**Hand-over after the visit: competition robot with elevator**

A school robotics team needs this season's robot, driven by radio. It takes plastic pipes, places them on a tall rack, knocks balls loose, and ends the match hanging from a cage. They build one a year.

**Fixed by the rules**
- Frame perimeter up to 3,048 mm. Height at the start up to 1,067 mm. Reach beyond the frame in play up to 457 mm.
- Up to 52.2 kg without battery and bumper.
- A padded bumper all round, covering at least 65 to 145 mm over the floor. It must come off by hand.
- One 12 V, 18 Ah battery, 181 × 76 × 167 mm, 5.8 kg, behind a 120 A breaker. It is swapped between matches without tools.

**On the field**
- Indoor carpet, matches of two and a half minutes, hard knocks from other robots.
- At least 4 m/s, and in any direction while the front keeps facing the rack.
- Pipes are 114.3 mm across, 302 mm long and 0.8 kg. They drop in upright from above, up to 50 mm off to the left or right.
- A pipe is placed with its centre at 1,700 mm or higher and its leading end pointing below level. Full height within 1 s.
- Balls are 413 mm across, with centres up to 1,500 mm high.
- The cage has two upright bars, 26.7 mm thick and 160.6 mm apart, clear from 350 to 600 mm over the floor. It hangs on a chain against the bumper. Its eye is 714 mm up and 80 mm behind the bars.
- The robot pulls itself off the floor within 4 s and stays up with the power off. Allow for 68 kg.

**Money and workshop**
- At most 9,000 euros for material and bought parts. Hours aren't charged.
- It is a small machine shop, worked by students in the evenings. They can't pay for a tool that makes only one piece.

The designer's answer:

## What the rules and the field fix

The frame is 698.5 × 762 mm, a perimeter of 2,921 mm. I estimate 56 kg complete, so each wheel carries 56 × 9.81 / 4 = 137 N. Three cases size the machine: shoving on carpet, the lift at full height, and 68 kg (670 N) on the cage.

## Moving sideways without losing grip

| Drive | Verdict |
|---|---|
| Fixed wheels, steered by skidding | Cheapest, but must turn away from the rack to move sideways |
| Wheels with slanted rollers | Moves sideways, but free rollers let others push it aside |
| Four steered wheels | Full tread grip in every direction; chosen, at the price of eight motors |

Hours are free and money isn't, so the team makes the wheel modules and buys what it can't make, such as motors, bearings, encoders and bevel sets.

Each drive motor stands on the steering axis, 44.45 mm from both frame edges. Gears of 17 to 28 and 15 to 45 teeth give 4.94 to 1 on a 76.2 mm wheel. At 6,800 deg/s that is 18.9 turns/s × 0.239 m = 4.5 m/s. Rated push is 4 × 3 N m / 0.0381 m = 315 N. The motors' peak of 840 N exceeds the 549 N of weight, so the wheels slip first.

Turning a loaded wheel on the spot takes about 137 N × 11 mm = 1.5 N m; the steering gives 8. A four-point bearing, 69.85 × 82.55 mm, carries each turret.

## Reaching 1,700 mm from under 1,067 mm

The head's pivot rests at 470 mm, so the lift must add over 1,200 mm.

| Lift | Verdict |
|---|---|
| One moving stage, 965 mm long | Rises 711 mm; the pivot stops at 1,181 mm |
| Two sections, one long line pulling the carriage | Enough height, but the driven line has to run over moving pulleys |
| Two sections in cascade | Chosen: the chain runs between two fixed shafts, and cords lift the carriage at twice the stage's speed |

Stage and carriage each travel 711 mm, 1,422 mm in all. At the top the stage's guides are still 245 mm apart; the carriage's are always 94 mm apart. Carriage, head and pipe put about 16 N m on the latter, or 16 / 0.094 = 170 N, shared by two sides.

Cascade doubles the carriage's weight at the chain. With 2.5 kg of stage and 8.3 kg of loaded carriage (both estimates), holding takes (2.5 + 2 × 8.3) × 9.81 = 187 N. Two motors through 9 to 1 give 490 N at 1,460 mm/s. The spare 303 N on an effective 35.7 kg accelerates the stage at 8.5 m/s², so the rise takes about 0.7 s.

## One mouth for the pipe, in and out

The funnel's walls stand 243 mm apart at the top and 118 mm at the throat. A pipe may therefore arrive 64 mm off centre. A 101.6 mm side wheel draws it down, and rollers grip it across a 109 mm gap, so it presses the soft rear wheels in by 5.3 mm. Side wheel, rear wheels and front roller run at 3.6 to 3.7 m/s, so they hardly scrub. Reversed, they push the pipe out again.

The head tilts 130° forward. Level, head and pipe need about 3 × 9.81 × 0.12 + 0.8 × 9.81 × 0.147 = 4.7 N m; the pivot drive gives 10. Two clear arms, 392 mm across their tips, knock the balls loose.

## Hanging from a cage that stands beside the robot

A winch that lifts the robot straight up the bars would leave it hanging by its side, over half a metre from its middle. Instead an arm catches the bars and folds the cage over the robot. The eye then lies 18 mm from the frame's middle line and 575 mm over the wheels, so the robot rises 714 − 575 = 139 mm.

- **Arm:** the worst moment comes folded: 670 N × 0.3295 m = 221 N m. The drive is rated at 240 on the mean of the swing.
- **Rope:** its lever is then about 148 mm, so it pulls 1,490 N. On the spool that is 1,490 × 0.0145 = 22 N m. With a mean ratio of 11.3 from spool to arm, the 100 to 1 gearmotor is rated at 240 / 11.3 = 21 N m and peaks at 27, so the end of the fold runs slightly over its rating. The arm tube sees 145 N m on 5,040 mm³, or 29 MPa.
- **Latches:** each holds 758 N. Its pin lies just outside the cage bar, so load closes it, and the force goes into an aluminium tube, not the printed housing.
- **Holding:** a sprung pawl drops into a ratchet on the winch. A servo only lifts it.

## Making one of each

At one robot a year no mould or die pays, so shapes come from stock and general machines. A common 12.7 mm hole pitch lets one drilling set-up serve nearly every tube.

| Pieces | Material | Process and what it asks |
|---|---|---|
| Frame and lift tubes | 6061-T6, walls 3.2 and 1.6 mm | Sawn, drilled; printed blocks fill some light ends where bolts are drawn tight |
| Gearbox, carriage and head plates | 6061-T6, 6.35 and 8 mm | Milled, with rounded inner corners; bearing seats bored |
| Pan, gussets, hook plates, latches | 6061-T6 | Laser-cut, flat; latch eyes reamed |
| Tray, stands | 5052-H32, 3 mm | Laser-cut, bent at 3 mm inner radius |
| Pinions, drive spurs | 16MnCr5 | Hobbed, case-hardened |
| Large gears | 7075-T6 | Hobbed, hard anodised |
| Web, arms, panels | Polycarbonate, 3 mm; the climber's front plate 6.35 mm | Routed; no threadlocker, which cracks it |
| Covers, housings, clevises | PETG | Printed |
| Bumper | Plywood, foam, fabric | Sawn, glued, sewn |

Motors, planetary gearboxes, bevel sets, bearings, chains, sprockets and the electronics, except one small sensor board, are bought. One 60 mm motor type serves wheels and lift.

## Current and moving leads

Rated drive takes 356 W / 12 V = 30 A per wheel motor before losses, so four alone pass the breaker's 120 A, and the lift adds over 60 A. The software must limit the drive at all times, and further while lifting. Leads to the carriage hang in a cable chain before the right upright, in a guide with 2 mm of play each side. A sleeve with slack for the whole tilt goes on to the head.

## Building and pit work

1. Pan, long rails, uprights and base bar.
2. Lift gearbox, lowered in while the base is open.
3. Outer rails, then the four finished wheel modules.
4. Electronics and braces.
5. Stage, closed round the carriage and lowered in; top guides, top shaft, crossbar and chains.
6. Head, climber, guards, battery and bumper.

The battery sits under a hook-and-loop strap, with its plug standing free beside it. The bumper comes off in two halves with eight wing screws.

## Check against the brief

| Target | Verdict |
|---|---|
| Perimeter 3,048 mm | Met: 2,921 |
| Start height 1,067 mm | Met: 1,059 |
| Reach 457 mm | Met: 364 in front, about 147 at the side |
| 52.2 kg | About 44 by estimate; to be weighed |
| Bumper band, removal by hand | Met: 25 to 154 mm covers 65 to 145, wing screws |
| Battery, breaker, swap without tools | Met: 181.6 × 82 mm of room for 181 × 76, 120 A, strap and plug opened by hand |
| Match of two and a half minutes | Not shown: a steady 120 A draws 120 × 150 / 3,600 = 5 Ah, but the battery gives well under 18 Ah at that rate; the mean current must be worked out and held against its discharge curve |
| 4 m/s, any direction | Met by calculation: 4.5 |
| Pipe 50 mm off centre | Met: 64 |
| Pipe at 1,700 mm, end down | Met: 1,888, 30° below level |
| Full height in 1 s | About 0.7 s calculated; to be tested |
| Balls at 1,500 mm | Height met; knocking loose to be tested |
| Climb in 4 s with 68 kg | 100° at 30°/s = 3.3 s; to be tested |
| Off the floor | To be tested: it hangs tilted, lowest corner an estimated 25 mm clear, or 12 if the pawl lets it back; the tilt must first be worked out from the weighed centre of mass |
| Holding without power | To be tested: the pawl holds, but may first let the winch back by one tooth, which lowers the robot by up to 13 mm |
| Knocks | To be tested |
| 9,000 euros | Not costed; own modules, stock tube and shared motors serve it, but the parts list must be priced before release |

Two things must change before release; the model still has no such brake on the lift or the head:
- Disabled, the lift's controllers short the motors and it sinks slowly; with the supply cut at height, as when the breaker trips, it falls and can crush a hand. It needs a brake that closes without power; the lift is lowered before the breaker is switched off, except in an emergency.
- The tilting head has no brake either, so with the supply cut it can swing down on someone. Its pivot needs the same kind.

Trade-offs I accept:
- Lift guides and chains are open to dust.
- Under the pan only 20 mm is free, at the bolt heads.

design.py (build123d, millimetres) builds the pieces and their assembly, and ends with product, the parts list, where each made piece names the folder of its shop programs. Part 1 of 5:

FILE: design.py
"""Competition robot: four steered wheels, a cascade elevator, a tilting pipe head with ball arms, and a winched climber."""

import math
from collections import defaultdict
from contextlib import contextmanager

from build123d import *


X, Y, Z = Vector(1, 0, 0), Vector(0, 1, 0), Vector(0, 0, 1)
ON_BASE = (Align.CENTER, Align.CENTER, Align.MIN)
HANGING = (Align.CENTER, Align.CENTER, Align.MAX)


def polar(centre, radius, angle):
    return centre[0] + radius * math.cos(math.radians(angle)), centre[1] + radius * math.sin(math.radians(angle))


def pair(distance):
    return -distance, distance


def grid(us, vs):
    return [(u, v) for u in us for v in vs]


def both_sides(spots):
    return spots + [(-x, *rest) for x, *rest in spots[::-1]]


# Stock and standard sizes
PITCH, HALF = 12.7, 6.35  # hole pattern of the tubes
NARROW, WIDE = 25.4, 50.8
LIGHT_WALL, HEAVY_WALL = 1.6, 3.2
SHEET, PLATE = 3, 6.35
HOLE, HOLE_M4, HOLE_M3 = 5.2, 4.5, 3.4
HEX, HEX_BORE = 12.7, 12.76  # 1/2 in hexagon shaft
HEX_OD, HEX_FLANGE, HEX_FLANGE_T, HEX_RING = 28.575, 31.1, 1.6, 19  # flanged bearing FR8, hexagon bore
SMALL_BORE, SMALL_OD, SMALL_W, SHAFT_SHOULDER, SHAFT_FLAT = 8, 16, 5, 10.4, 3  # bearing 688 and its shafts
SMALL_FLANGE, SMALL_FLANGE_T = 18, 1.1  # flanged bearing F688
BEVEL_OD, BEVEL_W, BEVEL_RING = 19, 6, 11.5  # bearing 698
PRESS, SMALL_PRESS = 0.02, 0.012  # what a bearing seat is under size
SEAT, SMALL_SEAT, BEVEL_SEAT = HEX_OD - PRESS, SMALL_OD - SMALL_PRESS, BEVEL_OD - SMALL_PRESS
LEAD_IN = 0.5
TAP_DEPTH = 15  # shaft and standoff ends
STANDOFF_D, COLLAR_D, COLLAR_BORE = 9.5, 18, 15
CRUSH_BLOCK, CRUSH_RIB = (47.2, 21.8, 6.5 * PITCH), 2  # printed; it fills the end of a light tube where bolts are drawn tight
RIVET_NUT_D, RIVET_NUT_FLANGE, RIVET_NUT_THREAD = 7, 1, (-4.5, -11.5)
PAD_D, PAD_T = 10, 3
WASHER_T, LARGE_WASHER_T, SUNK_HEAD = 0.8, 1.2, 11.2
ANGLE_LEG, ANGLE_T = 38.1, 3.2
GEAR_W, BACKLASH = 8, 0.08
HARD_PLAY, HARD_CORNER = 0.14, 0.5  # of a hexagon bore that is hardened after broaching
KEY_W, KEY_TOP, KEYED_BORE = 2, 5, 8.03  # DIN 6885 key on an 8 mm motor shaft; retaining compound keeps a pinion from walking
PILOT_42, PILOT_29 = 3.4, 2.3  # tapping screws in printed pieces

# Motors
MOTOR_D, MOTOR_L, MOTOR_PILOT, MOTOR_BOLTS, MOTOR_SHAFT = 60, 58.3, 19.05, 50.8, 35
ROTOR_D, ROTOR_Z = 36, (-44, -14)
MINI_D, MINI_L, MINI_PILOT, MINI_BOLTS, MINI_SHAFT = 40, 62, 16, 28, 28.5
PLANETARY_L, PLANETARY_MOTOR_L, PLANETARY_PILOT = 68, 69, 28
ENCODER_D, ENCODER_T, ENCODER_BOLT_R, ENCODER_SPREAD = 38, 16, 25, 30

# Frame
FRAME_X, FRAME_Y = 349.25, 381  # half sizes
FRAME_Z = 28
DECK = FRAME_Z + WIDE
PAN_Z = FRAME_Z - SHEET
CORNER = 101.6  # left free for a wheel module
END_RAIL_L, SIDE_RAIL_L, LONG_RAIL_L = 2 * (FRAME_X - CORNER), 2 * (FRAME_Y - CORNER), 2 * (FRAME_Y - NARROW)
SIDE_X, END_Y, LONG_X = FRAME_X - PITCH, FRAME_Y - PITCH, 190.5
TEE_HOLES = [(-HALF, 0), (HALF, 0), (0, 25.4), (0, 50.8)]
PAN_RIVETS = grid(pair(SIDE_X), (-177.8, -88.9, 25.4, 114.3)) + grid((-158.75, -44.45, 44.45, 158.75), pair(END_Y)) + grid(pair(LONG_X), (-279.4, -203.2, -101.6, 101.6, 279.4))
DIAMOND, DIAMOND_PITCH = 52, 64  # lightening holes of the pan


def row(k):
    """Height of the k-th hole of a tube that stands on the pan."""
    return FRAME_Z + k * PITCH


# Wheel modules
INSET = 44.45
MODULES = [(sx * (FRAME_X - INSET), sy * (FRAME_Y - INSET), 90 * k) for k, (sx, sy) in enumerate(((-1, -1), (1, -1), (1, 1), (-1, 1)))]
MODULE_T, MODULE_WING = 10, 92
MODULE_BOLTS = [p for k in (1, 2) for p in ((CORNER - INSET + k * PITCH, PITCH - INSET), (PITCH - INSET, CORNER - INSET + k * PITCH))]
MODULE_POSTS = [(-35.5, -35.5), (58, 8), (8, 58)]
RING_BORE, RING_OD, RING_W, RING_Z, RING_LIP, RING_FLANGE = 69.85, 82.55, 6.35, 80, 78.5, 75  # four-point bearing KA027
RING_SEAT, RING_JOURNAL = RING_OD - PRESS, RING_BORE + PRESS
RETAINER_D, RETAINER_T, RETAINER_PINCH = 104, 2, 0.05  # it clamps the outer ring against the lip
RETAINER_SCREWS = [polar((0, 0), 47, a) for a in (45, 135, 213, 237, 315)]
TURRET_Z, TURRET_SPIGOT, SPIGOT_H, TURRET_HOLE, SHOULDER_D, BEVEL_SHOULDER_D = 77.8, 24, 2, 12, 13, 16.5
STEER_TEETH, STEER_PINION_TEETH, STEER_GEAR_Z, STEER_GEAR_W = 84, 20, 89.5, 6
STEER_TOP = STEER_GEAR_Z + STEER_GEAR_W
MAGNET_OD, MAGNET_BORE, MAGNET_H = 80, 76, 5  # the track is on the rim; a raised deck of the steering gear centres the ring
DECK_TOP, DECK_D = STEER_TOP + MAGNET_H, MAGNET_BORE - 0.04
BEVEL_SHIM, BEVEL_FLOAT = 0.5, 0.1  # the shim sets the mesh; the upper seat is deeper than its bearing, so the end screw can't load the balls
STEER_MOTOR = polar((0, 0), (STEER_TEETH + STEER_PINION_TEETH) / 2, 45)
PINION_TEETH, SPUR_TEETH, SPUR_HEX, SPUR_HUB_D, GEAR_HUB, THIN_HUB = 17, 28, 6.35, 10.5, 3, 0.5
SPUR_OFFSET, SPUR_Z = (PINION_TEETH + SPUR_TEETH) / 2, DECK_TOP + THIN_HUB
BEVEL_MODULE, BEVEL_PINION_TEETH, BEVEL_TEETH, BEVEL_FACE = 1.25, 15, 45, 8
WHEEL_R, WHEEL_W, HUB_D, HUB_BOSS, HUB_RECESS, HUB_RECESS_D, HUB_BOLT_R, HUB_HOLE_R = 38.1, 22, 64, 22, 3, 59, 15.5, 23
FORK_IN, FORK_T, FORK_HORN, FORK_WINDOW, FORK_WINDOW_Z = 19, 12, 22, 12, 53
FORK_BOLTS = grid(pair(FORK_IN + FORK_T / 2), pair((FORK_HORN + FORK_WINDOW) / 2))
FORK_BORE, FORK_THREAD, FORK_COUNTERBORE = 8.05, 14, 9.5
FORK_DOWEL, FORK_DOWEL_L, FORK_DOWEL_DROP = 6, 20, 4  # a hollow dowel round each fork screw lines up gear, turret and fork
FORK_DOWEL_SEAT, FORK_DOWEL_SLIP = FORK_DOWEL - 0.03, FORK_DOWEL + 0.02
MOTOR_PLATE_Z, MOTOR_PLATE_T = 113, 5
MOTOR_Z = MOTOR_PLATE_Z + MOTOR_PLATE_T
READER_SIZE, READER_GAP, READER_ANGLE, READER_BOLTS = (18, 20, 17), 0.5, -16, 12
READER = polar((0, 0), (MAGNET_OD + READER_SIZE[0]) / 2 + READER_GAP, READER_ANGLE)
COVER_TOP, COVER_R, COVER_NOSE_R, COVER_WALL, COVER_LUG_T = 183, 35, 25, 2.4, 3
COVER_SCREWS = [(34, -24), (-24, 34)]
LEAD_ANGLE, LEAD_Z = 10, 14  # where the leads leave the cover

# Elevator
LIFT_Y, GAP = -152.4, 6.35
FRONT, REAR = LIFT_Y - NARROW, LIFT_Y + NARROW
UPRIGHT_X, UPRIGHT_L = 165.1, 1003.3
STAGE_X, STAGE_L = UPRIGHT_X - NARROW - GAP, 965.2
CARRIAGE_X, CARRIAGE_L = STAGE_X - NARROW - GAP, 76.2
TRAVEL = 711.2
BLOCK_H, BLOCK_EAR, BLOCK_EAR_X, BLOCK_NOSE, BLOCK_SLOT, TONGUE_L = 18, 41, 4, 15.8, 6, 25.4
GUIDE_D, GUIDE_W, GUIDE_PLAY, GUIDE_SPACER = 16, 5, 0.15, 15.5  # bearing 625; the play takes up the tolerance of extruded tube
DOWEL_SEAT = 4.97
GUIDE_Y, GUIDE_X = NARROW + GUIDE_D / 2 + GUIDE_PLAY, PITCH + GAP - GUIDE_D / 2 - GUIDE_PLAY
PLUG_W, PLUG_H, PLUG_L = 47.4, 22, 33
PLUG_BOLTS = grid(pair(PITCH), pair(HALF))
BASE_BAR_Z = row(2.5)
STAGE_Z = BASE_BAR_Z + PITCH + PAD_T + BLOCK_H
CARRIAGE_Z = STAGE_Z + NARROW + PAD_T + BLOCK_H
CORD_X, SHEAVE_D, SHEAVE_W, SHEAVE_ROOT, SHEAVE_RISE, CLEVIS_WALL, CLEVIS_W, CLEVIS_CHEEK = 69.85, 52, 7, 45, 40.7, 6, 36, 4
SHEAVE_BUSH, SHEAVE_SLOT = 8, SHEAVE_W + 1
CROSSBAR_Z, CROSSBAR_GAP = row(72), 31.75
CHAIN_Y = REAR + CROSSBAR_GAP + PITCH
CLAMP_X, CLAMP_W, CLAMP_T, CLAMP_BOLTS = 81, 46, 6, (63.5, 88.9)
PANEL_Z0, PANEL_Z1, PANEL_POST_Z, PANEL_POST_D = 520, 912, row(40), 8
PANEL_TAB, PANEL_BOLTS, BAND_X, BAND_W = 45, (-PITCH, 2 * PITCH), 1, 11
CROSSBAR_BOLTS = grid(pair(UPRIGHT_X), (CROSSBAR_Z - PITCH, CROSSBAR_Z + PITCH))
RAIL_BOLTS, CARRIAGE_BAR_BOLTS = grid(pair(STAGE_X), (STAGE_Z + 5 * PITCH, STAGE_Z + 7 * PITCH)), pair(2.5 * PITCH)

# Lift drive
CHAIN_PITCH, CHAIN_W, CHAIN_H, SPROCKET_TEETH, SPROCKET_T, SPROCKET_TOOTH_H, SPROCKET_HUB = 6.35, 8, 6, 22, 2.8, 1.9, 11  # chain 25H
SPROCKET_R = CHAIN_PITCH / 2 / math.sin(math.pi / SPROCKET_TEETH)
OUTPUT = (CHAIN_Y, 63.5)
TOP_SHAFT = (CHAIN_Y, OUTPUT[1] + 147 * CHAIN_PITCH)
FIRST_TEETH, SECOND_MODULE, SECOND_PINION_TEETH, SECOND_TEETH = 51, 1.25, 18, 54
LAY_ANGLE, LIFT_MOTOR_ANGLES = 20, (-35, 95)
LAYSHAFT = polar(OUTPUT, SECOND_MODULE * (SECOND_PINION_TEETH + SECOND_TEETH) / 2, LAY_ANGLE)
LIFT_MOTORS = [polar(LAYSHAFT, (PINION_TEETH + FIRST_TEETH) / 2, a) for a in LIFT_MOTOR_ANGLES]
GEARBOX_X0, GEARBOX_X1, GEARBOX_T = 105, LONG_X - PITCH, 8
BEARING_SINK = GEARBOX_T - PLATE  # the turning rings lie this far under the faces that rails and motors are bolted on
GEARBOX_POSTS, GEARBOX_BOLT = [(0, 103), (-50.8, 37), (25.4, 53.4)], (-114.3, 37)
SECOND_X = GEARBOX_X1 - GEARBOX_T - HEX_FLANGE_T - THIN_HUB - GEAR_W
FIRST_X = GEARBOX_X0 + GEARBOX_T + HEX_FLANGE_T + GEAR_HUB
GEAR_WINDOW, STACK_PLAY = (20, 64), 0.3  # dirt falls through the pan under the second gear
COMB_X0, COMB_FOOT, COMB_X1, COMB_DEPTH, COMB_TOOTH_H, COMB_CAP_T, COMB_BOLTS = 89, 114.5, 150, 50, 4, 5, 21
COMB_FACE = CHAIN_Y - SPROCKET_R + CHAIN_H / 2 - REAR
STOP_X, STOP_D = 139.7, 12
STOP_L = CROSSBAR_Z - NARROW - PAD_T - (STAGE_Z + NARROW + TRAVEL)
TOP_BEARING_X, TOP_EAR = UPRIGHT_X - PITCH, 22
TOP_SHAFT_END = TOP_BEARING_X + PLATE + STACK_PLAY / 2

# Braces and lights
STRUT_TOP, STRUT_L, STRUT_LEAN = (LIFT_Y - PITCH, row(21)), 266.7, 36
STRUT_BOLTS = [polar(STRUT_TOP, k * PITCH, -90 - STRUT_LEAN) for k in (17, 19)]
STRUT_FOOT = [(-342.9, row(3)), (-317.5, row(3))]  # one bolt on each side of the strut's line
BRACE_TOP, BRACE_FOOT = (UPRIGHT_X + PITCH + NARROW, row(33)), (SIDE_X - PITCH, DECK + NARROW)
BRACE_L = math.dist(BRACE_TOP, BRACE_FOOT) + NARROW
STRIP_L, STRIP_W, STRIP_T, STRIP_SHIFT = 310, 14, 4, (-12, 5)
BRACE_TIES = [36 + 106 * k for k in range(3)]
LAMP_Y, LAMP_Z, LAMP_D, LAMP_HOLE, LAMP_SHELF_L = -107.95, 866, 48, 30.5, 82  # 30 mm pilot light
LAMP_RIVETS = (row(63), row(64))
RADIO_SIZE, RADIO_Z, RADIO_TIES = (28, 60, 120), 517, (row(40) + PITCH, row(46))

# Carriage; places are (y, z)
CHEEK_X = CARRIAGE_X - PITCH - PLATE
PIVOT = (-352, 470)
PIVOT_MOTOR = polar(PIVOT, 66.4, -68)  # chain of 28 links
PIVOT_TEETH, PIVOT_MOTOR_TEETH, PIVOT_SPROCKET_L, PIVOT_SPROCKET_T = 16, 12, 20, 4.3
PIVOT_PITCH, PIVOT_CHAIN_W, PIVOT_CHAIN_H, PIVOT_TOOTH_H = 9.525, 12, 9, 2.8  # chain 35
HEAD_FLOOR, PIVOT_STOP_Y = 444, -306  # upright, the head lies on two stops
PIVOT_STOP = (PIVOT_STOP_Y, HEAD_FLOOR - STANDOFF_D / 2)
CARRIAGE_BOLTS = [(LIFT_Y + s * PITCH, CARRIAGE_Z + k) for s, k in ((-1, HALF), (1, 3 * HALF), (1, CARRIAGE_L - 3 * HALF), (-1, CARRIAGE_L - HALF))]
CARRIAGE_BAR, CORD_BAR, CORD_BAR_D = (-212, 251), (-145, 254), 16
BEAM, BEAM_SIZE, BEAM_BOLTS = (-336, 315), (20, 36), 22
CARRIAGE_CONTROLLER, CABLE_SPOOL, SPOOL_GUIDE_D, SPOOL_GUIDE_L = (-285, 345), (-300, 368), 30, 26
CAMERA_X, CAMERA_Z, CAMERA_SIZE, CAMERA_WALL, CAMERA_LENS = 11, 340, (100, 74, 27), 2.4, (-14, 11)
CAMERA_LID_SCREWS, CAMERA_BOARD_SCREWS, CAMERA_BOSS = grid(pair(43), pair(28)), [(CAMERA_LENS[0] + s * 14, CAMERA_LENS[1] + s * 14) for s in (-1, 1)], 6
CAMERA_FOOT_SCREWS = [(x, BEAM[1] + BEAM_BOLTS / 2 - CAMERA_Z) for x in pair(25)]

# Cable chain, which hangs in a guide before the right upright
CARRIER_X, CARRIER_W, CARRIER_H, CARRIER_LINK, CARRIER_WALL, CARRIER_R = 155.5, 34, 20, 30, 2, 36.5
CHANNEL_T, CHANNEL_PLAY, CHANNEL_Z, CHANNEL_SCREWS = 2, 2, (row(5), row(69)), (row(6), row(67))  # the lower screw lies under the chain's bend
CHANNEL_W = CARRIER_W + 2 * (CHANNEL_PLAY + CHANNEL_T)
CARRIER_POST_L, CARRIER_MIDDLE = 17.2, 12
CHANNEL_Y = FRONT - CARRIER_POST_L
CARRIER_Y, CARRIER_BEND_Z = CHANNEL_Y - CHANNEL_T - CARRIER_MIDDLE, 135
CARRIER_SEAT_Y = CARRIER_Y - 2 * CARRIER_R - CARRIER_MIDDLE
CARRIER_BRACKET, CARRIER_BRACKET_BOLTS, CARRIER_BRACKET_T, CARRIER_SCREW_Z = (-262, 235), 24, 6, 211

# Head; places are (y, z)
HEAD_X, PIPE_D = 60, 114.3
FRONT_ROLLER, FRONT_ROLLER_D, FRONT_ROLLER_L, FRONT_SHAFT_D = (-349, 508), 19, 76, 12
FRONT_JOURNAL, FRONT_SHOULDER_L = SMALL_BORE - 0.01, 2
FRONT_SHOULDERS = (SMALL_FLANGE_T - HEAD_X, HEAD_X - SMALL_FLANGE_T - 0.3)  # it is screwed into its left bearing, and floats in the right one
PIPE_Y = FRONT_ROLLER[0] + (FRONT_ROLLER_D + PIPE_D) / 2
REAR_ROLLER, GRIP_WHEEL_D, GRIP_WHEEL_W = (-210, 508), 41, 25.4  # the pipe presses these wheels in by 5.3
ROLLER_PINION_TEETH, ROLLER_MOTOR_ANGLE = 32, -85  # belt of 120 teeth
ROLLER_MOTOR = polar(REAR_ROLLER, (ROLLER_PINION_TEETH + FIRST_TEETH) / 2, ROLLER_MOTOR_ANGLE)
ROLLER_BELT_TEETH, ROLLER_BELT_W, ROLLER_BELT_X, ROLLER_GEAR_X = (24, 18), 6, 69, 80  # HTD 3M
HEAD_BAR, HEAD_TIE, HEAD_RIVETS = (-370, 491), (-208, 541), grid((-247, -227), [541])
WEB_Y, STEM_X, STRIP_Z, STEM_STRIP = -341, 70, (524, 590), (10, 14)
STEM_FRONT_SCREWS, STEM_SIDE_SCREWS = (534, 580), (546, 568)
ARM_ROOT, ARM_KNEE = (71, 642), (131, 707)  # (x, z)
ARM_ANGLE = math.degrees(math.atan2(ARM_KNEE[1] - ARM_ROOT[1], ARM_KNEE[0] - ARM_ROOT[0]))
FUNNEL_L, FUNNEL_W, FUNNEL_DROP, FUNNEL_BOLTS = 92, 13, 3.5, 60  # the two faces close to a throat just inside the head plates
FUNNEL_FOOT, FUNNEL_WAIST, FUNNEL_DEPTH, FUNNEL_WALL = 16, 38, 72, 5  # they reach past the pipe's widest line
CHUTE_TOP, CHUTE_BACK = 640, -258  # the left head plate rises to the throat, and the side wheel presses the pipe against it
FUNNEL = polar(polar(ARM_ROOT, FUNNEL_L / 2 - FUNNEL_DROP, ARM_ANGLE), FUNNEL_W / 2, ARM_ANGLE + 90)
ARM_BOLTS = [polar(FUNNEL, d, ARM_ANGLE) for d in pair(FUNNEL_BOLTS / 2)]
ARM_RIVET = (78, 707)
SIDE_WHEEL, SIDE_WHEEL_D, SIDE_WHEEL_Y, SIDE_MOTOR_Y, SIDE_BRACKET_Z = (96, 600), 101.6, -270, -262, (532, 624)
SENSOR, SENSOR_BOX, SENSOR_WALL, SENSOR_BOSS = (-286, 510), (56, 46, 32), 2, 21  # the sensor stands 7 to 10 from the pipe
SENSOR_BOX_SCREWS = [(-23, 18), (23, -18)]
BOARD_SIZE, BOARD_HOLES = (36, 36), [(-14, -14), (14, 14)]
SLEEVE_D, SLEEVE_RING, SLEEVE_SCREWS = 22, 20, 38

# Climber; places are (x, z), and y is taken from its middle plane. Swung out, it is driven onto two upright bars of the hanging cage.
# Latches hold the bars, and the horns push on them lower down; folding levers the cage over the robot, which rises on the cage's chain.
CLIMB_Y, CLIMB_SWING = 50.8, 100  # the folded cage passes behind the elevator
POST_X, POST_Y, POST_L = SIDE_X - NARROW, 50.8, 368.3
TOWER_Y = POST_Y - PITCH - PLATE
POST_RIVETS = [(POST_X, row(k)) for k in (6, 12, 18, 23, 28)]
POST_YS, POST_FEET = [CLIMB_Y + y for y in pair(POST_Y)], (row(1), row(3))  # each post is bolted to the side rail
FOOT_H, FOOT_SCREWS, FOOT_THREAD = 38.1, (12.7, 28), 11
TOWER_FOOT = [(LONG_X, DECK + h) for h in FOOT_SCREWS]
CLIMB_PIVOT = (POST_X, 417)


def gripper(out, up):
    """Where a point lies folded that is so far out from the pivot, and so far over it, when the arm is swung out."""
    return polar(polar(CLIMB_PIVOT, out, CLIMB_SWING), up, CLIMB_SWING + 90)


CAGE_BAR_Y, CAGE_BAR_OUT, CAGE_EYE = 80.3, 133, (213, 297)  # the field's deep cage, of 3/4 in pipe (26.7), as it hangs against the bumper
HORN_Y, HORN_L, HORN_ANGLE, HORN_TIE = 79.25, 127, 82, 76.2  # a second shaft ties the horns to the arm
CLIMB_TIE = polar(CLIMB_PIVOT, HORN_TIE, HORN_ANGLE)
CLIMB_TOP, CLIMB_ANGLE, CLIMB_ARM_L = (283, 469), 76, 241.3
CLIMB_TAIL = polar(CLIMB_TOP, -CLIMB_ARM_L, CLIMB_ANGLE)
ROPE_PIN, ROPE_NOTCH = polar(polar(CLIMB_TAIL, PITCH, CLIMB_ANGLE), PITCH, CLIMB_ANGLE + 90), (12, 54)
ARM_SPRING = {"wire": 2.5, "radius": 12, "length": 27, "reach": 2 * PITCH, "holes": (180, HORN_ANGLE), "bores": (3, HOLE), "hand": 1}
FINGER, FINGER_L, FINGER_ANGLE = (281, 483), 101.6, 95
HOOK_T, HOOK_SLOT, HOOK_SLOT_SIZE = 5, (243, 500), (38, 20)
HOOK_BOLTS = [polar(polar(CLIMB_TOP, -k * PITCH, CLIMB_ANGLE), v, CLIMB_ANGLE + 90) for k, v in grid((2, 6), pair(PITCH))] + [polar(FINGER, k * PITCH, FINGER_ANGLE) for k in (1, 3)]
LATCH_BAR, LATCH_Y, LATCH_PLAY = (95, 92), 85, 0.2  # (out, up); each pin lies just outside its cage bar, so the load shuts the latch
LATCH_T, LATCH_EYE, LATCH_SWING, LATCH_BUSH_L = 8, 12, 26, 15
LATCH_HOOK, LATCH_SPINE, LATCH_TAIL = 53, (-35, -21), (-14, -6)  # from the pin, outward and sideways
HOUSING_X, HOUSING_TOP, HOUSING_RIVETS, HOUSING_GUIDE = (-24, 21.8), 19.2, (2 * PITCH, 3 * PITCH), -20.5
LATCH_Z = HOUSING_TOP + LATCH_PLAY
LATCH_SPRINGS = {s: {"wire": 1, "radius": 7.5, "length": 6.3, "reach": PITCH, "holes": (-90 * s, 0), "bores": (HOLE, 2), "hand": -s} for s in (-1, 1)}
WINCH, SPOOL_D, SPOOL_FLANGE, SPOOL_CHEEK = (262, 165), 25, 42, 3
SPOOL_NECK_D, SPOOL_NECK, ROPE_HOLE_R = 20, 9.5, 16.5  # the knot lies on the neck, behind the rear cheek
RATCHET_TEETH, RATCHET_R, RATCHET_ROOT, RATCHET_T, RATCHET_Y = 16, 25, 21, 6, -17
SPOOL_L = TOWER_Y - 0.5 - RATCHET_Y - RATCHET_T
PAWL, PAWL_PIN_D, PAWL_BODY_D, PAWL_PLAY = (WINCH[0] - 34, WINCH[1] - 24), 10, 13, 0.15
PAWL_EYE = PAWL_PIN_D - 0.03
PAWL_SPRING = {"wire": 1.5, "radius": 6.5, "length": 13.8, "reach": 16, "holes": (-13, 160), "bores": (2, 2), "hand": 1}
SERVO_GAP, SERVO_SLOT, SERVO_BLADE, SERVO_BOLTS = 6, (4, 5), 3.6, (-13, 34)  # the blade floats in a slot that runs along the pawl's thrust, so the servo bears none of it
GUARD_Y, GUARD_BOLTS, GUARD_CLIP, GUARD_EYE = CLIMB_Y - POST_Y, (row(13), row(24)), (33, 293), 26
GUARD_RIVETS = grid((-WIDE, WIDE, 3 * WIDE), [row(3)])

# Bumper
BOARD_T, BOARD_H, BOARD_Z, FOAM_T, CLOTH_T, BUMPER_ROUND, SEAM = 18, 127, 26, 57.2, 1, 10, 1.5
BOARD_GAP = CLOTH_T + ANGLE_T + 0.5  # a knock closes the 0.5, and the hangers pass it straight to the rails
BOARD_X, BOARD_Y = FRAME_X + BOARD_GAP, FRAME_Y + BOARD_GAP
PAD_X, PAD_Y = BOARD_X + BOARD_T + FOAM_T, BOARD_Y + BOARD_T + FOAM_T
HANGER_X, HANGER_Y, HANGER_L, HANGER_SCREWS, HANGER_DROP = 107.95, 215.9, 38, 24, 16
HANGER_Z, HANGER_HOLE = DECK + RIVET_NUT_FLANGE + ANGLE_T, 6.5
HANGER_REACH = BOARD_X - CLOTH_T - SIDE_X
HANGER_BOLTS = grid(pair(HANGER_X), pair(END_Y)) + grid(pair(SIDE_X), pair(HANGER_Y))
CORNER_SCREWS = (30, BOARD_H - 30)

# Electrics on the pan: (x, y) of each box, its size, and its screws
CONTROLLER_SIZE, CONTROLLER_BOLTS = (70, 35, 25.5), 50
CONTROLLERS = grid(pair(262), (-235, -190, 190, 235)) + [(-110, -40), (-20, -40)]
BOXES = {"Power hub": ((90, 151), (111, 226, 40)), "Robot controller": ((-85, 178), (143, 146, 35)), "Vision computer": ((-115, 45), (100, 66, 28)), "Gyro": ((0, 10), (45, 45, 13))}
BOX_INSET = 8
BATTERY_Y, BATTERY_SIZE = 310, (181, 76, 167)
PLUG_STAND, CONNECTOR_RISE = (-147, 266.5), 104  # the plug stands free beside the battery, and is pulled upward
CONNECTOR_SIZE, CONNECTOR_LAP, CONNECTOR_POLES = (36.5, 48, 16), 15, 16
CONNECTOR_SCREWS = grid(pair(9.55), [-22])
TRAY_T, TRAY_L, TRAY_H, STRAP_W, STRAP_T = 3, 232, 45, 25, 1.5
TRAY_BOLTS, STRAP_SLOTS = grid(pair(106), pair(22)), pair(BATTERY_SIZE[0] / 2 + 1)
CHOCK_SIZE, CHOCK_PLAY = (25, 68, 12), 0.3
STAND_XS, STAND_Y, STAND_W, STAND_H, STAND_FOOT, STAND_BOLT_Z, STAND_RIVET = (0, 62), -200, 56, 106, 36, 91, 26
STAND_HOLES, PLUG_STAND_HOLES = (HOLE, grid(pair(PITCH), [STAND_BOLT_Z])), (HOLE_M3, [(u, CONNECTOR_RISE + v) for u, v in CONNECTOR_SCREWS])


# ---------------------------------------------------------------- shapes that several pieces share
def outline(corners, radius=0):
    """A polygon with round corners; a third number is that corner's own radius."""
    if sum(a[0] * b[1] - a[1] * b[0] for a, b in zip(corners, corners[1:] + corners[:1])) < 0:
        corners = corners[::-1]
    with BuildSketch(mode=Mode.PRIVATE) as shape:
        Polygon(*[c[:2] for c in corners], align=None)
        for u, v, *own in corners:
            if r := own[0] if own else radius:
                fillet(shape.vertices().sort_by_distance((u, v, 0))[0], r)
    return shape.sketch


def hexagon(across, corner=0):
    with BuildSketch(mode=Mode.PRIVATE) as shape:
        RegularPolygon(across / 2, 6, major_radius=False)
        if corner:
            fillet(shape.vertices(), corner)
    return shape.sketch


def loop(a, b, ra, rb):
    """Two circles and the tangents between them."""
    way = math.degrees(math.atan2(b[1] - a[1], b[0] - a[0]))
    side = math.degrees(math.acos((ra - rb) / math.dist(a, b)))
    with BuildSketch(mode=Mode.PRIVATE) as shape:
        with BuildLine():
            ThreePointArc(polar(a, ra, way + side), polar(a, ra, way + 180), polar(a, ra, way - side))
            Line(polar(a, ra, way - side), polar(b, rb, way - side))
            ThreePointArc(polar(b, rb, way - side), polar(b, rb, way), polar(b, rb, way + side))
            Line(polar(b, rb, way + side), polar(a, ra, way + side))
        make_face()
    return shape.sketch


def plate(shape, thickness, holes=(), windows=(), seats=()):
    """A flat piece on z = 0. holes and seats: (diameter, spots); a seat has a lead-in on both faces."""
    with BuildPart() as part:
        extrude(shape, thickness, dir=Z)
        for window in windows:
            extrude(window, thickness, dir=Z, mode=Mode.SUBTRACT)
        for d, spots in (*holes, *seats):
            with Locations(*spots):
                Hole(d / 2)
        for d, _ in seats:
            chamfer(rims(part, d).filter_by(lambda e: e.is_closed), LEAD_IN)
    return part.part


def rims(part, *diameters):
    return part.edges().filter_by(GeomType.CIRCLE).filter_by(lambda e: any(abs(2 * e.radius - d) < 0.005 for d in diameters))


def stations(length, first=PITCH):
    return [first + k * PITCH for k in range(round((length - 2 * first) / PITCH) + 1)]


def tube(length, width, wall, down=(), across=(), hex_at=(), nuts=()):
    """Tube along x, width along y and 25.4 high. down: (x, y) of holes along z; across: x of holes along y; nuts: of those for rivet nuts."""
    with BuildPart() as part:
        with BuildSketch(Plane.YZ):
            Rectangle(width, NARROW)
            Rectangle(width - 2 * wall, NARROW - 2 * wall, mode=Mode.SUBTRACT)
        extrude(amount=length)
        if spots := [Pos(x, y) for x, y in down] + [Pos(x, 0) * Rot(X=90) for x in across]:
            with Locations(*spots):
                Cylinder(HOLE / 2, 2 * WIDE, mode=Mode.SUBTRACT)
        for x in nuts:
            with Locations(Pos(x, 0) * Rot(X=90)):
                Cylinder(RIVET_NUT_D / 2, 2 * WIDE, mode=Mode.SUBTRACT)
        for x in hex_at:
            extrude(Pos(x, 0) * hexagon(HEX_BORE), NARROW, both=True, mode=Mode.SUBTRACT)
    return part.part


def angle(leg, length, first=(), second=()):
    """Angle along z with its heel on the axis. first: (x, z, d) of holes in the leg along x; second: (y, z, d) in the leg along y."""
    with BuildPart() as part:
        with BuildSketch():
            Polygon((0, 0), (leg, 0), (leg, ANGLE_T), (ANGLE_T, ANGLE_T), (ANGLE_T, leg), (0, leg), align=None)
        extrude(amount=length / 2, both=True)
        for place, d in [(Pos(x, 0, z) * Rot(X=90), d) for x, z, d in first] + [(Pos(0, y, z) * Rot(Y=90), d) for y, z, d in second]:
            with Locations(place):
                Cylinder(d / 2, 3 * ANGLE_T, mode=Mode.SUBTRACT)
    return part.part


def sleeve(outside, bore, length, edge=0.3):
    with BuildPart() as part:
        Cylinder(outside / 2, length, align=ON_BASE)
        Hole(bore / 2)
        if edge:
            chamfer(rims(part, outside), edge)
    return part.part


def collar(length):
    """Acetal spacer that slips over a hexagon shaft."""
    return sleeve(COLLAR_D, COLLAR_BORE, length)


def standoff(d, length, ends=2):
    """Round bar, tapped M5 in one or both ends."""
    with BuildPart() as part:
        Cylinder(d / 2, length, align=ON_BASE)
        chamfer(rims(part, d), LEAD_IN if d > 9 else 0.3)
        with Locations(*(Pos(0, 0, length), Rot(X=180))[:ends]):
            add(tapped(5, TAP_DEPTH), mode=Mode.SUBTRACT)
    return part.part


def tapped(d, depth):
    """The room of a blind tapped hole under z = 0, with the tap drill's run-on and point."""
    core = {3: 2.5, 4: 3.3, 5: 4.2}[d] / 2
    with BuildPart(mode=Mode.PRIVATE) as room:
        with BuildSketch(Plane.XZ):
            Polygon((0, 0), (0, -depth - 2.5 - 0.6 * core), (core, -depth - 2.5), (core, -depth), (d / 2, -depth), (d / 2, 0), align=None)
        revolve(axis=Axis.Z)
    return room.part


def hex_shaft(length, tapped_ends=True):
    with BuildPart() as part:
        extrude(hexagon(HEX), length)
        with BuildSketch(Plane.XZ):
            Polygon((0, 0), (HEX / 2 - 0.1, 0), (HEX / 2 + 1.1, 1.2), (HEX / 2 + 1.1, length - 1.2), (HEX / 2 - 0.1, length), (0, length), align=None)
        revolve(axis=Axis.Z, mode=Mode.INTERSECT)
        if tapped_ends:
            with Locations(Pos(0, 0, length), Rot(X=180)):
                add(tapped(5, TAP_DEPTH), mode=Mode.SUBTRACT)
    return part.part


def half_tooth(module, teeth, radius, backlash):
    """Half the angle that an involute tooth spans at a radius, in radians."""
    base = module * teeth / 2 * math.cos(math.radians(20))
    involute = lambda a: math.tan(a) - a
    return (math.pi / 2 - backlash / module) / teeth + involute(math.radians(20)) - involute(math.acos(min(base / radius, 1)))


def gear_outline(module, teeth):
    """Involute teeth of 20 degrees; the first lies on +x."""
    pitch = module * teeth / 2
    tip, root = pitch + module, pitch - 1.25 * module
    start = max(root, pitch * math.cos(math.radians(20)))
    radii = (start, (start + 1.2 * tip) / 2.2, tip)
    at = lambda k, r, side: polar((0, 0), r, 360 * k / teeth + side * math.degrees(half_tooth(module, teeth, r, BACKLASH)))
    edges = []
    for k in range(teeth):
        edges += [Edge.make_three_point_arc(*[at(k, r, side) for r in radii]) for side in (-1, 1)]
        edges += [Edge.make_line(at(k, tip, -1), at(k, tip, 1)), Edge.make_line(at(k, root, 1), at(k + 1, root, -1))]
        edges += [Edge.make_line(at(k, root, side), at(k, start, side)) for side in (-1, 1) if start > root]
    return Face(Wire(edges))


def spur_gear(module, teeth, hex_bore=None, hub=0, hub_d=COLLAR_D, corner=0):
    """Teeth from z = 0 to GEAR_W, the hub under them; without a hexagon it has a keyed 8 mm bore."""
    with BuildPart() as part:
        extrude(gear_outline(module, teeth), GEAR_W, dir=Z)
        if hub:
            Cylinder(hub_d / 2, hub, align=HANGING)
        extrude(hexagon(hex_bore, corner) if hex_bore else keyed(KEYED_BORE, KEY_TOP), 2 * GEAR_W, both=True, mode=Mode.SUBTRACT)
    return part.part


def keyed(d, top, width=KEY_W):
    with BuildSketch(mode=Mode.PRIVATE) as shape:
        Circle(d / 2)
        Rectangle(top, width, align=(Align.MIN, Align.CENTER))
    return shape.sketch


def bevel_teeth(teeth, mate, first):
    """Straight bevel teeth with the apex at the origin, and the (r, z) ends of the root cone that they stand on."""
    cone, reach = math.atan2(teeth, mate), BEVEL_MODULE * math.hypot(teeth, mate) / 2
    virtual = teeth / math.cos(cone)
    spot = lambda h, f: (f * (reach * math.sin(cone) + h * math.cos(cone)), f * (reach * math.cos(cone) - h * math.sin(cone)))
    flank = []
    for h in (BEVEL_MODULE * k for k in (-1.5, -0.45, 0.2, 0.85)):
        r = BEVEL_MODULE * virtual / 2 + h
        flank.append((h, r * half_tooth(BEVEL_MODULE, virtual, r, 0.14)))
    section = lambda f: Wire.make_polygon([(spot(h, f)[0], f * s * t, spot(h, f)[1]) for s in (1, -1) for h, t in flank[::s]])
    tooth = Solid.make_loft([section(1), section(1 - BEVEL_FACE / reach)], ruled=True)
    ends = [spot(-1.2 * BEVEL_MODULE, f) for f in (1 - (BEVEL_FACE + 0.6) / reach, 1 + 0.3 / reach)]
    return [tooth.rotate(Axis.Z, 360 * (k + first) / teeth) for k in range(teeth)], ends


def turned(*points):
    """A solid of revolution about z from (r, z) points."""
    with BuildPart(mode=Mode.PRIVATE) as part:
        with BuildSketch(Plane.XZ):
            Polygon(*points, align=None)
        revolve(axis=Axis.Z)
    return part.part


def belt_radius(teeth, pitch):
    """Where a toothed belt lies on its pulley."""
    return teeth * pitch / (2 * math.pi) - 0.12 * pitch


def belt_pulley(teeth, pitch, width, bore):
    """Flanged HTD pulley: flange from z = 0, then teeth and flange."""
    r, flange = belt_radius(teeth, pitch), 0.3 * pitch
    with BuildPart() as part:
        with BuildSketch(Plane.XY.offset(flange)):
            Circle(r)
            with PolarLocations(r - 0.1 * pitch, teeth):
                Circle(0.3 * pitch, mode=Mode.SUBTRACT)
        extrude(amount=width + 2)
        with Locations((0, 0, 0), (0, 0, flange + width + 2)):
            Cylinder(r + 0.5 * pitch, flange, align=ON_BASE)
        extrude(bore, 40, mode=Mode.SUBTRACT)
    return part.part


def belt(a, b, teeth_a, teeth_b, pitch, width):
    ra, rb = belt_radius(teeth_a, pitch), belt_radius(teeth_b, pitch)
    return plate(loop(a, b, ra + 0.33 * pitch, rb + 0.33 * pitch), width, windows=[loop(a, b, ra, rb)])


# ---------------------------------------------------------------- frame
def make_end_rail():
    return tube(END_RAIL_L, WIDE, HEAVY_WALL, across=stations(END_RAIL_L), nuts=[END_RAIL_L / 2 + x for x in pair(HANGER_X)])


def make_side_rail():
    return tube(SIDE_RAIL_L, WIDE, HEAVY_WALL, grid([SIDE_RAIL_L / 2 + k * WIDE for k in range(-3, 4)], pair(PITCH)), stations(SIDE_RAIL_L), nuts=[SIDE_RAIL_L / 2 + y for y in pair(HANGER_Y)])


def make_long_rail():
    bolts = [(LIFT_Y + u, BASE_BAR_Z + v) for u, v in PLUG_BOLTS] + GEARBOX_POSTS[1:] + [GEARBOX_BOLT] + STRUT_FOOT
    return tube(LONG_RAIL_L, WIDE, HEAVY_WALL, [(y + LONG_RAIL_L / 2, z - row(2)) for y, z in bolts], stations(LONG_RAIL_L))


def make_crush_block():
    """Pushed into a tube along z, where its ribs hold it. Its holes start a pitch from one end, and half a pitch from the other."""
    w, h, length = CRUSH_BLOCK
    rib = WIDE / 2 - LIGHT_WALL + 0.04 - CRUSH_RIB / 2
    with BuildPart() as part:
        Box(w, h, length, align=ON_BASE)
        chamfer(part.edges(), 1)
        with Locations(*[(x, y, length / 2) for x, y in grid(pair(rib), pair(h / 3))]):
            Cylinder(CRUSH_RIB / 2, length - 10)
        for z in (k * PITCH for k in range(1, 7)):
            with Locations(*[Pos(x, 0, z) * Rot(X=90) for x in (-PITCH, 0, PITCH)], Pos(0, 0, z) * Rot(Y=90)):
                Hole(3)
        with Locations(Rot(X=90)):  # notch for a bolt that passes its end
            Hole(3)
    return part.part


def box_screws(size):
    """Two screws across the corners of an electronics box."""
    return [(s * (size[0] / 2 - BOX_INSET), s * (size[1] / 2 - BOX_INSET)) for s in (-1, 1)]


def module_spots(spots):
    return [tuple((Pos(x, y) * Rot(Z=turn) * Pos(*s)).position)[:2] for x, y, turn in MODULES for s in spots]


def make_belly_pan():
    notch = [(FRAME_X - CORNER, FRAME_Y, 3), (FRAME_X - CORNER, FRAME_Y - CORNER, 25), (FRAME_X, FRAME_Y - CORNER, 3)]
    corners = [(sx * x, sy * y, r) for sx, sy in ((1, 1), (1, -1), (-1, -1), (-1, 1)) for x, y, r in notch[::sx * sy]]
    m5 = PAN_RIVETS + module_spots(MODULE_BOLTS) + [(x, BATTERY_Y + y) for x, y in TRAY_BOLTS] + [(x + d, STAND_Y - STAND_RIVET) for x, d in grid(STAND_XS, pair(PITCH))]
    m5 += [(PLUG_STAND[0] + d, PLUG_STAND[1] + STAND_RIVET) for d in pair(PITCH)] + [(LONG_X, CLIMB_Y + d) for d in pair(PITCH)]
    m4 = [(x + d, y) for x, y in CONTROLLERS for d in pair(CONTROLLER_BOLTS / 2)] + [(x + u, y + v) for (x, y), size in BOXES.values() for u, v in box_screws(size)]
    bays = grid([k * DIAMOND_PITCH for k in range(-2, 3)], (-322, -322 + DIAMOND_PITCH)) + grid([(k + 0.5) * DIAMOND_PITCH for k in range(-2, 2)], [-322 + DIAMOND_PITCH / 2])
    bays += grid([x + d for x in pair(263) for d in pair(DIAMOND_PITCH / 2)], [k * DIAMOND_PITCH for k in range(-2, 3)]) + grid(pair(263), [(k + 0.5) * DIAMOND_PITCH for k in range(-2, 2)])
    with BuildPart() as part:
        with BuildSketch():
            add(outline(corners))
            with Locations(*bays):
                RectangleRounded(DIAMOND / math.sqrt(2), DIAMOND / math.sqrt(2), 4, rotation=45, mode=Mode.SUBTRACT)
            with Locations(*grid(STRAP_SLOTS, [BATTERY_Y])):
                SlotOverall(STRAP_W + 6, 5, rotation=90, mode=Mode.SUBTRACT)
            with Locations((SECOND_X + GEAR_W / 2, OUTPUT[0])):
                RectangleRounded(*GEAR_WINDOW, 4, mode=Mode.SUBTRACT)
            for d, spots in ((HOLE, m5), (HOLE_M4, m4)):
                with Locations(*spots):
                    Circle(d / 2, mode=Mode.SUBTRACT)
        extrude(amount=SHEET)
    return part.part


def make_tee_gusset():
    return plate(outline(both_sides([(20, -12), (20, 12), (11, 21), (11, 61)]), 4), SHEET, [(HOLE, TEE_HOLES)])


def make_angle_bracket():
    holes = [(u, z, HOLE) for u, z in grid((PITCH, NARROW), pair(HALF))]
    return angle(ANGLE_LEG, ANGLE_LEG, holes, holes)


# ---------------------------------------------------------------- wheel module
def make_module_plate():
    corners = [(-INSET, -INSET, 6), (MODULE_WING, -INSET), (MODULE_WING, NARROW - INSET), (66, 20, 12), (20, 66, 12), (NARROW - INSET, MODULE_WING), (-INSET, MODULE_WING)]
    with BuildPart() as part:
        extrude(outline(corners, 4), MODULE_T)
        Cylinder(RETAINER_D / 2 + 0.5, RING_Z + RETAINER_PINCH - DECK, align=ON_BASE, mode=Mode.SUBTRACT)
        Cylinder(RING_SEAT / 2, RING_Z + RING_W - DECK, align=ON_BASE, mode=Mode.SUBTRACT)
        chamfer(rims(part, RING_SEAT).sort_by(Axis.Z)[0], LEAD_IN)
        Hole(RING_LIP / 2)
        with Locations(*MODULE_BOLTS, *MODULE_POSTS):
            Hole(2.5)
        with Locations(*RETAINER_SCREWS):
            Hole(1.5)
    return part.part


def make_bearing_retainer():
    """Cut flat where it meets the robot's two edges."""
    with BuildSketch() as shape:
        Circle(RETAINER_D / 2)
        with Locations((-INSET, -INSET)):
            Rectangle(RETAINER_D, RETAINER_D, align=(Align.MIN, Align.MIN), mode=Mode.INTERSECT)
    return plate(shape.sketch, RETAINER_T, [(RING_LIP, [(0, 0)]), (HOLE_M3, RETAINER_SCREWS)])


def make_turret():
    flange, top = RING_Z - TURRET_Z, RING_Z + RING_W - 0.1 - TURRET_Z
    with BuildPart() as part:
        Cylinder(RING_FLANGE / 2, flange, align=ON_BASE)
        Cylinder(RING_JOURNAL / 2, top, align=ON_BASE)
        Cylinder(TURRET_SPIGOT / 2 - 0.02, top + SPIGOT_H, align=ON_BASE)
        chamfer([rims(part, d).sort_by(Axis.Z)[-1] for d in (RING_JOURNAL, TURRET_SPIGOT - 0.04)], LEAD_IN)
        Hole(TURRET_HOLE / 2)
        with Locations((SPUR_OFFSET, 0)):
            Cylinder(BEVEL_SEAT / 2, BEVEL_W, align=ON_BASE, mode=Mode.SUBTRACT)
            Hole(BEVEL_SHOULDER_D / 2)
        chamfer(rims(part, BEVEL_SEAT).sort_by(Axis.Z)[0], LEAD_IN)
        with Locations(*FORK_BOLTS):
            Hole(FORK_DOWEL_SEAT / 2)
    return part.part


def make_steering_gear():
    boss, top = STEER_GEAR_Z - RING_Z - RING_W, DECK_TOP - STEER_GEAR_Z
    with BuildPart() as part:
        extrude(gear_outline(1, STEER_TEETH), STEER_GEAR_W, dir=Z)
        Cylinder(RING_FLANGE / 2, boss, align=HANGING)
        Cylinder(DECK_D / 2, top, align=ON_BASE)
        chamfer(rims(part, DECK_D).sort_by(Axis.Z)[-1], LEAD_IN)
        with Locations((0, 0, -boss)):
            Cylinder(TURRET_SPIGOT / 2, SPIGOT_H + 0.5, align=ON_BASE, mode=Mode.SUBTRACT)
        Hole(TURRET_HOLE / 2)
        with Locations((SPUR_OFFSET, 0, top)):
            CounterBoreHole(BEVEL_SHOULDER_D / 2, BEVEL_SEAT / 2, BEVEL_W + BEVEL_FLOAT)
        chamfer(rims(part, BEVEL_SEAT).sort_by(Axis.Z)[-1], LEAD_IN)
        with Locations(*[(x, y, top) for x, y in FORK_BOLTS]):
            CounterBoreHole(FORK_DOWEL_SLIP / 2, FORK_COUNTERBORE / 2, MAGNET_H)
    return part.part


def make_bearing_spacer():
    """Stands between the inner rings of the bevel shaft, and takes the pull of its end screw."""
    return sleeve(11, 8.2, DECK_TOP - TURRET_Z - 2 * BEVEL_W, 0)


def make_fork():
    top, window = TURRET_Z - WHEEL_R, FORK_WINDOW_Z - WHEEL_R
    corners = [(-9, -10, 7), (9, -10, 7), (FORK_HORN, window, 10), (FORK_HORN, top), (FORK_WINDOW, top), (FORK_WINDOW, window, 5), (-FORK_WINDOW, window, 5), (-FORK_WINDOW, top), (-FORK_HORN, top), (-FORK_HORN, window, 10)]
    with BuildPart() as part:
        extrude(outline(corners), FORK_T)
        Hole(FORK_BORE / 2)
        chamfer(rims(part, FORK_BORE), LEAD_IN)
        with Locations(*[Pos(x, top, FORK_T / 2) * Rot(X=-90) for x in pair(FORK_BOLTS[-1][1])]):
            add(tapped(4, FORK_THREAD), mode=Mode.SUBTRACT)
            Cylinder(FORK_DOWEL_SLIP / 2, FORK_DOWEL_DROP + 0.5, align=HANGING, mode=Mode.SUBTRACT)
    return part.part


def make_axle():
    return standoff(SMALL_BORE - 0.01, 2 * (FORK_IN + FORK_T))


def make_axle_spacer():
    return sleeve(10.5, 8.2, FORK_IN - WHEEL_W / 2 - 0.05, 0)


def hub_bolts():
    return [polar((0, 0), HUB_BOLT_R, 120 * k) for k in range(3)]


def make_wheel_hub():
    with BuildPart() as part:
        Cylinder(HUB_D / 2, WHEEL_W)
        chamfer(rims(part, HUB_D), LEAD_IN)
        with BuildSketch(Plane.XY.offset(WHEEL_W / 2)):
            Circle(HUB_RECESS_D / 2)
            Circle(HUB_BOSS / 2 - 0.02, mode=Mode.SUBTRACT)
        extrude(amount=-HUB_RECESS, mode=Mode.SUBTRACT)
        with Locations(Pos(0, 0, WHEEL_W / 2), Pos(0, 0, -WHEEL_W / 2) * Rot(X=180)):
            CounterBoreHole(SHOULDER_D / 2, SMALL_SEAT / 2, SMALL_W)
        chamfer(rims(part, SMALL_SEAT).filter_by(lambda e: abs(e.center().Z) > WHEEL_W / 2 - 1), LEAD_IN)
        with Locations(*hub_bolts()):
            Hole(2)
        with PolarLocations(HUB_HOLE_R, 6, 30):
            Hole(5)
    return part.part


def make_motor_pinion():
    return spur_gear(1, PINION_TEETH)


def make_steering_pinion():
    return spur_gear(1, STEER_PINION_TEETH)


def make_drive_spur():
    return spur_gear(1, SPUR_TEETH, SPUR_HEX + HARD_PLAY, THIN_HUB, SPUR_HUB_D, HARD_CORNER)


def motor_bolts(centre, circle, turn):
    return [polar(centre, d, turn) for d in pair(circle / 2)]


def make_motor_plate():
    corners = [(-43, -43, 7), (60, -32, 8), (68, 14, 8), (60, 60, 20), (14, 68, 8), (-32, 42, 14)]
    holes = [(MOTOR_PILOT + 0.15, [(0, 0)]), (MINI_PILOT + 0.2, [STEER_MOTOR]), (HOLE, MODULE_POSTS + motor_bolts((0, 0), MOTOR_BOLTS, -45)), (HOLE_M4, motor_bolts(STEER_MOTOR, MINI_BOLTS, -45)), (HOLE_M3, motor_bolts(READER, READER_BOLTS, READER_ANGLE + 90))]
    with BuildPart() as part:
        add(plate(outline(corners), MOTOR_PLATE_T, [*holes, (4, COVER_SCREWS)]))
        with Locations(*[Pos(*s) * Rot(X=180) for s in motor_bolts((0, 0), MOTOR_BOLTS, -45)]):  # the drive spur swings past under these screws
            CounterSinkHole(HOLE / 2, SUNK_HEAD / 2, counter_sink_angle=90)
    return part.part


def make_module_spacer():
    return sleeve(STANDOFF_D, HOLE, MOTOR_PLATE_Z - DECK - MODULE_T)

def make_corner_cover():
    height = COVER_TOP - MOTOR_Z
    with BuildPart() as part:
        extrude(loop((0, 0), STEER_MOTOR, COVER_R, COVER_NOSE_R), height, dir=Z)
        chamfer(part.edges().group_by(Axis.Z)[-1], 1.5)
        for lug in COVER_SCREWS:
            extrude(loop(lug, (0.6 * lug[0], 0.6 * lug[1]), 6, 8), COVER_LUG_T, dir=Z)
        extrude(loop((0, 0), STEER_MOTOR, COVER_R - COVER_WALL, COVER_NOSE_R - COVER_WALL), height - COVER_WALL, dir=Z, mode=Mode.SUBTRACT)
        Hole(24)  # vents over the motors
        with Locations(STEER_MOTOR):
            Hole(12)
        with Locations(*COVER_SCREWS):
            Hole(2.4)
        with Locations(Pos(*STEER_MOTOR) * Rot(Z=45) * Pos(COVER_NOSE_R, 0)):  # way out for the leads
            Box(12, 16, 26, align=ON_BASE, mode=Mode.SUBTRACT)
        with BuildSketch(Plane.YZ.rotated((0, 0, LEAD_ANGLE)).offset(COVER_R - 4)):  # open below, so that the cover lifts off its leads
            SlotCenterPoint((0, 0), (0, LEAD_Z), 11)
        extrude(amount=30, mode=Mode.SUBTRACT)
    return part.part


# ---------------------------------------------------------------- elevator
def make_upright():
    return tube(UPRIGHT_L, WIDE, LIGHT_WALL, grid(stations(UPRIGHT_L), pair(PITCH)), stations(UPRIGHT_L))


def end_holes(length):
    return grid((HALF, 3 * HALF, length - 3 * HALF, length - HALF), pair(PITCH))


def make_stage_rail():
    return tube(STAGE_L, WIDE, LIGHT_WALL, end_holes(STAGE_L), stations(STAGE_L))


def make_carriage_rail():
    return tube(CARRIAGE_L, WIDE, LIGHT_WALL, end_holes(CARRIAGE_L), stations(CARRIAGE_L))


def bar(half):
    return tube(2 * half, WIDE, LIGHT_WALL, across=stations(2 * half))


def make_base_bar():
    return bar(UPRIGHT_X - PITCH)


def make_stage_bar():
    return bar(STAGE_X - PITCH)


def make_carriage_bar():
    return bar(CHEEK_X)


def make_crossbar():
    length = 2 * (UPRIGHT_X + PITCH)
    return tube(length, WIDE, LIGHT_WALL, grid(stations(length), (-PITCH, 0, PITCH)), stations(length))


def make_tube_plug():
    with BuildPart() as part:
        Box(PLUG_W, PLUG_H, PLUG_L, align=HANGING)
        chamfer(part.edges().filter_by(Axis.Z), 1)
        with Locations(*PLUG_BOLTS):
            add(tapped(5, TAP_DEPTH + 2), mode=Mode.SUBTRACT)
        with Locations(*[Pos(0, 0, -k * PITCH) * Rot(Y=90) for k in (1, 2)]):
            Hole(HOLE / 2)
    return part.part


def make_guide_block():
    """Closes a tube's end at z = 0; the rail that it guides lies toward +x."""
    side = [(-PITCH, BLOCK_EAR, 3), (BLOCK_EAR_X, BLOCK_EAR, 1), (BLOCK_EAR_X, NARROW, 3.5), (BLOCK_NOSE, NARROW, 2)]
    with BuildPart() as part:
        extrude(outline(side + [(x, -y, r) for x, y, r in side[::-1]]), BLOCK_H)
        with BuildSketch():
            RectangleRounded(PLUG_H, PLUG_W, 2)
        extrude(amount=-TONGUE_L)
        with BuildSketch(Plane.XY.offset(LEAD_IN)):
            SlotCenterPoint((GUIDE_X, 0), (GUIDE_X + GUIDE_D / 2 + 0.5, 0), BLOCK_SLOT)
        extrude(amount=BLOCK_H, mode=Mode.SUBTRACT)
        with Locations(Pos(GUIDE_X, 0, BLOCK_H / 2) * Rot(X=90)):
            Hole(DOWEL_SEAT / 2)
        with Locations(*[Pos(0, y, BLOCK_H / 2) * Rot(Y=90) for y in pair(GUIDE_Y)]):
            Hole(2.5)
        with Locations(*[Pos(0, y, z - PITCH) * Rot(Y=90) for y, z in PLUG_BOLTS]):
            Hole(HOLE / 2)
        with Locations(*[Pos(0, s * PLUG_W / 2, -PITCH) * Rot(X=-90 * s) for s in (-1, 1)]):
            add(tapped(5, 8), mode=Mode.SUBTRACT)
    return part.part


def make_guide_spacer():
    return sleeve(8, HOLE, GUIDE_SPACER, 0)


def make_clevis():
    """Sits on the rear corner of a stage bar: y = 0 is the bar's rear face and z = 0 its middle."""
    with BuildPart() as part:
        extrude(Plane.YZ * outline([(0, -PITCH), (CLEVIS_WALL, -PITCH), (CLEVIS_WALL, 30), (-30, 30, 3), (-30, PITCH), (0, PITCH)]), CLEVIS_W / 2, both=True)
        extrude(Plane.YZ * outline([(-16, 20), (CLEVIS_WALL, PITCH), (15, 30, 8), (15, SHEAVE_RISE + 9, 8), (-4, SHEAVE_RISE + 9, 8), (-16, 30)]), SHEAVE_SLOT / 2 + CLEVIS_CHEEK, both=True)
        with Locations((0, 0, PITCH + 1)):
            Box(SHEAVE_SLOT, 2 * SHEAVE_D, SHEAVE_D, align=ON_BASE, mode=Mode.SUBTRACT)
        with Locations(Pos(0, CLEVIS_WALL, SHEAVE_RISE) * Rot(Y=90)):
            Hole(HOLE / 2)
        with Locations(*[Pos(x, 0, 0) * Rot(X=90) for x in pair(PITCH)]):
            Hole(HOLE / 2)
    return part.part


def make_sheave():
    with BuildPart() as part:
        Cylinder(SHEAVE_D / 2, SHEAVE_W)
        with BuildSketch(Plane.XZ):
            SlotCenterPoint((SHEAVE_D / 2, 0), (SHEAVE_ROOT / 2 + 2, 0), 4)
        revolve(axis=Axis.Z, mode=Mode.SUBTRACT)
        Hole(SHEAVE_BUSH / 2 + 0.05)
    return part.part


def make_sheave_bush():
    return sleeve(SHEAVE_BUSH, HOLE, SHEAVE_SLOT, 0)


def make_cord_clamp():
    with BuildPart() as part:
        with BuildSketch():
            RectangleRounded(CLAMP_W, WIDE, 3)
            with Locations(*[(x - CLAMP_X, 0) for x in CLAMP_BOLTS]):
                Circle(2.75, mode=Mode.SUBTRACT)
        extrude(amount=CLAMP_T)
        with Locations((CORD_X - CLAMP_X, 0)):  # groove, shallower than the cord is thick
            Box(3.2, WIDE, 2.4, align=ON_BASE, mode=Mode.SUBTRACT)
    return part.part


def make_panel_post():
    return standoff(PANEL_POST_D, CROSSBAR_GAP + NARROW)


def make_back_panel():
    side = [(UPRIGHT_X + PITCH, PANEL_Z0), (UPRIGHT_X + PITCH, PANEL_Z1), (PANEL_TAB, PANEL_Z1), (PANEL_TAB, CROSSBAR_Z + NARROW, 6)]
    holes = grid(pair(UPRIGHT_X), [PANEL_POST_Z]) + grid(PANEL_BOLTS, [CROSSBAR_Z])
    return plate(outline(both_sides(side), 6), SHEET, [(5.5, holes)], [Pos(BAND_X, CROSSBAR_Z - NARROW - 4) * SlotOverall(BAND_W + 9, 8)])


# ---------------------------------------------------------------- lift drive
def make_gearbox_motor_plate():
    screws = [s for m, a in zip(LIFT_MOTORS, LIFT_MOTOR_ANGLES) for s in motor_bolts(m, MOTOR_BOLTS, a + 90)]
    corners = [(-104, 30), (36, 30), (36, 66), (10, 112), (-22, 142), (-75, 142), (-75, 86, 6), (-104, 84)]
    return plate(outline(corners, 10), GEARBOX_T, [(HOLE, GEARBOX_POSTS + screws), (MOTOR_PILOT + 0.15, LIFT_MOTORS)], seats=[(SEAT, [OUTPUT, LAYSHAFT])])


def make_gearbox_rail_plate():
    corners = [(-123, 30, 6), (36, 30), (36, 66), (8, 112), (-40, 104), (-100, 84), (-123, 50)]
    return plate(outline(corners, 10), GEARBOX_T, [(HOLE, GEARBOX_POSTS + [GEARBOX_BOLT])], seats=[(SEAT, [OUTPUT, LAYSHAFT])])


def make_shaft_plate():
    corners = [(-123, 30), (-42, 30), (-42, 46), (-68, 84, 14), (-97, 84, 14), (-123, 46)]
    return plate(outline(corners, 6), GEARBOX_T, [(HOLE, [GEARBOX_POSTS[1], GEARBOX_BOLT])], seats=[(SEAT, [OUTPUT])])


def make_top_plate():
    """Stands on an upright's rear face; it carries the crossbar, and over it the top shaft."""
    face, (y, z) = REAR + CROSSBAR_GAP, TOP_SHAFT
    corners = [(REAR, row(69.5), 1), (face, row(69.5), 3), (face, z - TOP_EAR, 6.5), (y + TOP_EAR, z - TOP_EAR, 12), (y + TOP_EAR, z + TOP_EAR, 18), (y - TOP_EAR, z + TOP_EAR, 12), (REAR, z, 6)]
    with BuildPart() as part:
        add(plate(outline(corners), NARROW, seats=[(SEAT, [TOP_SHAFT])]))
        with Locations(*[Pos(face, CROSSBAR_Z + d, NARROW / 2) * Rot(Y=90) for d in pair(PITCH)]):
            Hole(2.5)  # tapped right through
    return part.part


def make_gearbox_post():
    return standoff(STANDOFF_D, GEARBOX_X1 - GEARBOX_X0 - 2 * GEARBOX_T)


def make_first_gear():
    return spur_gear(1, FIRST_TEETH, HEX_BORE, GEAR_HUB)


def make_second_pinion():
    return spur_gear(SECOND_MODULE, SECOND_PINION_TEETH, HEX + HARD_PLAY, THIN_HUB, corner=HARD_CORNER)


def make_second_gear():
    return spur_gear(SECOND_MODULE, SECOND_TEETH, HEX_BORE, THIN_HUB)
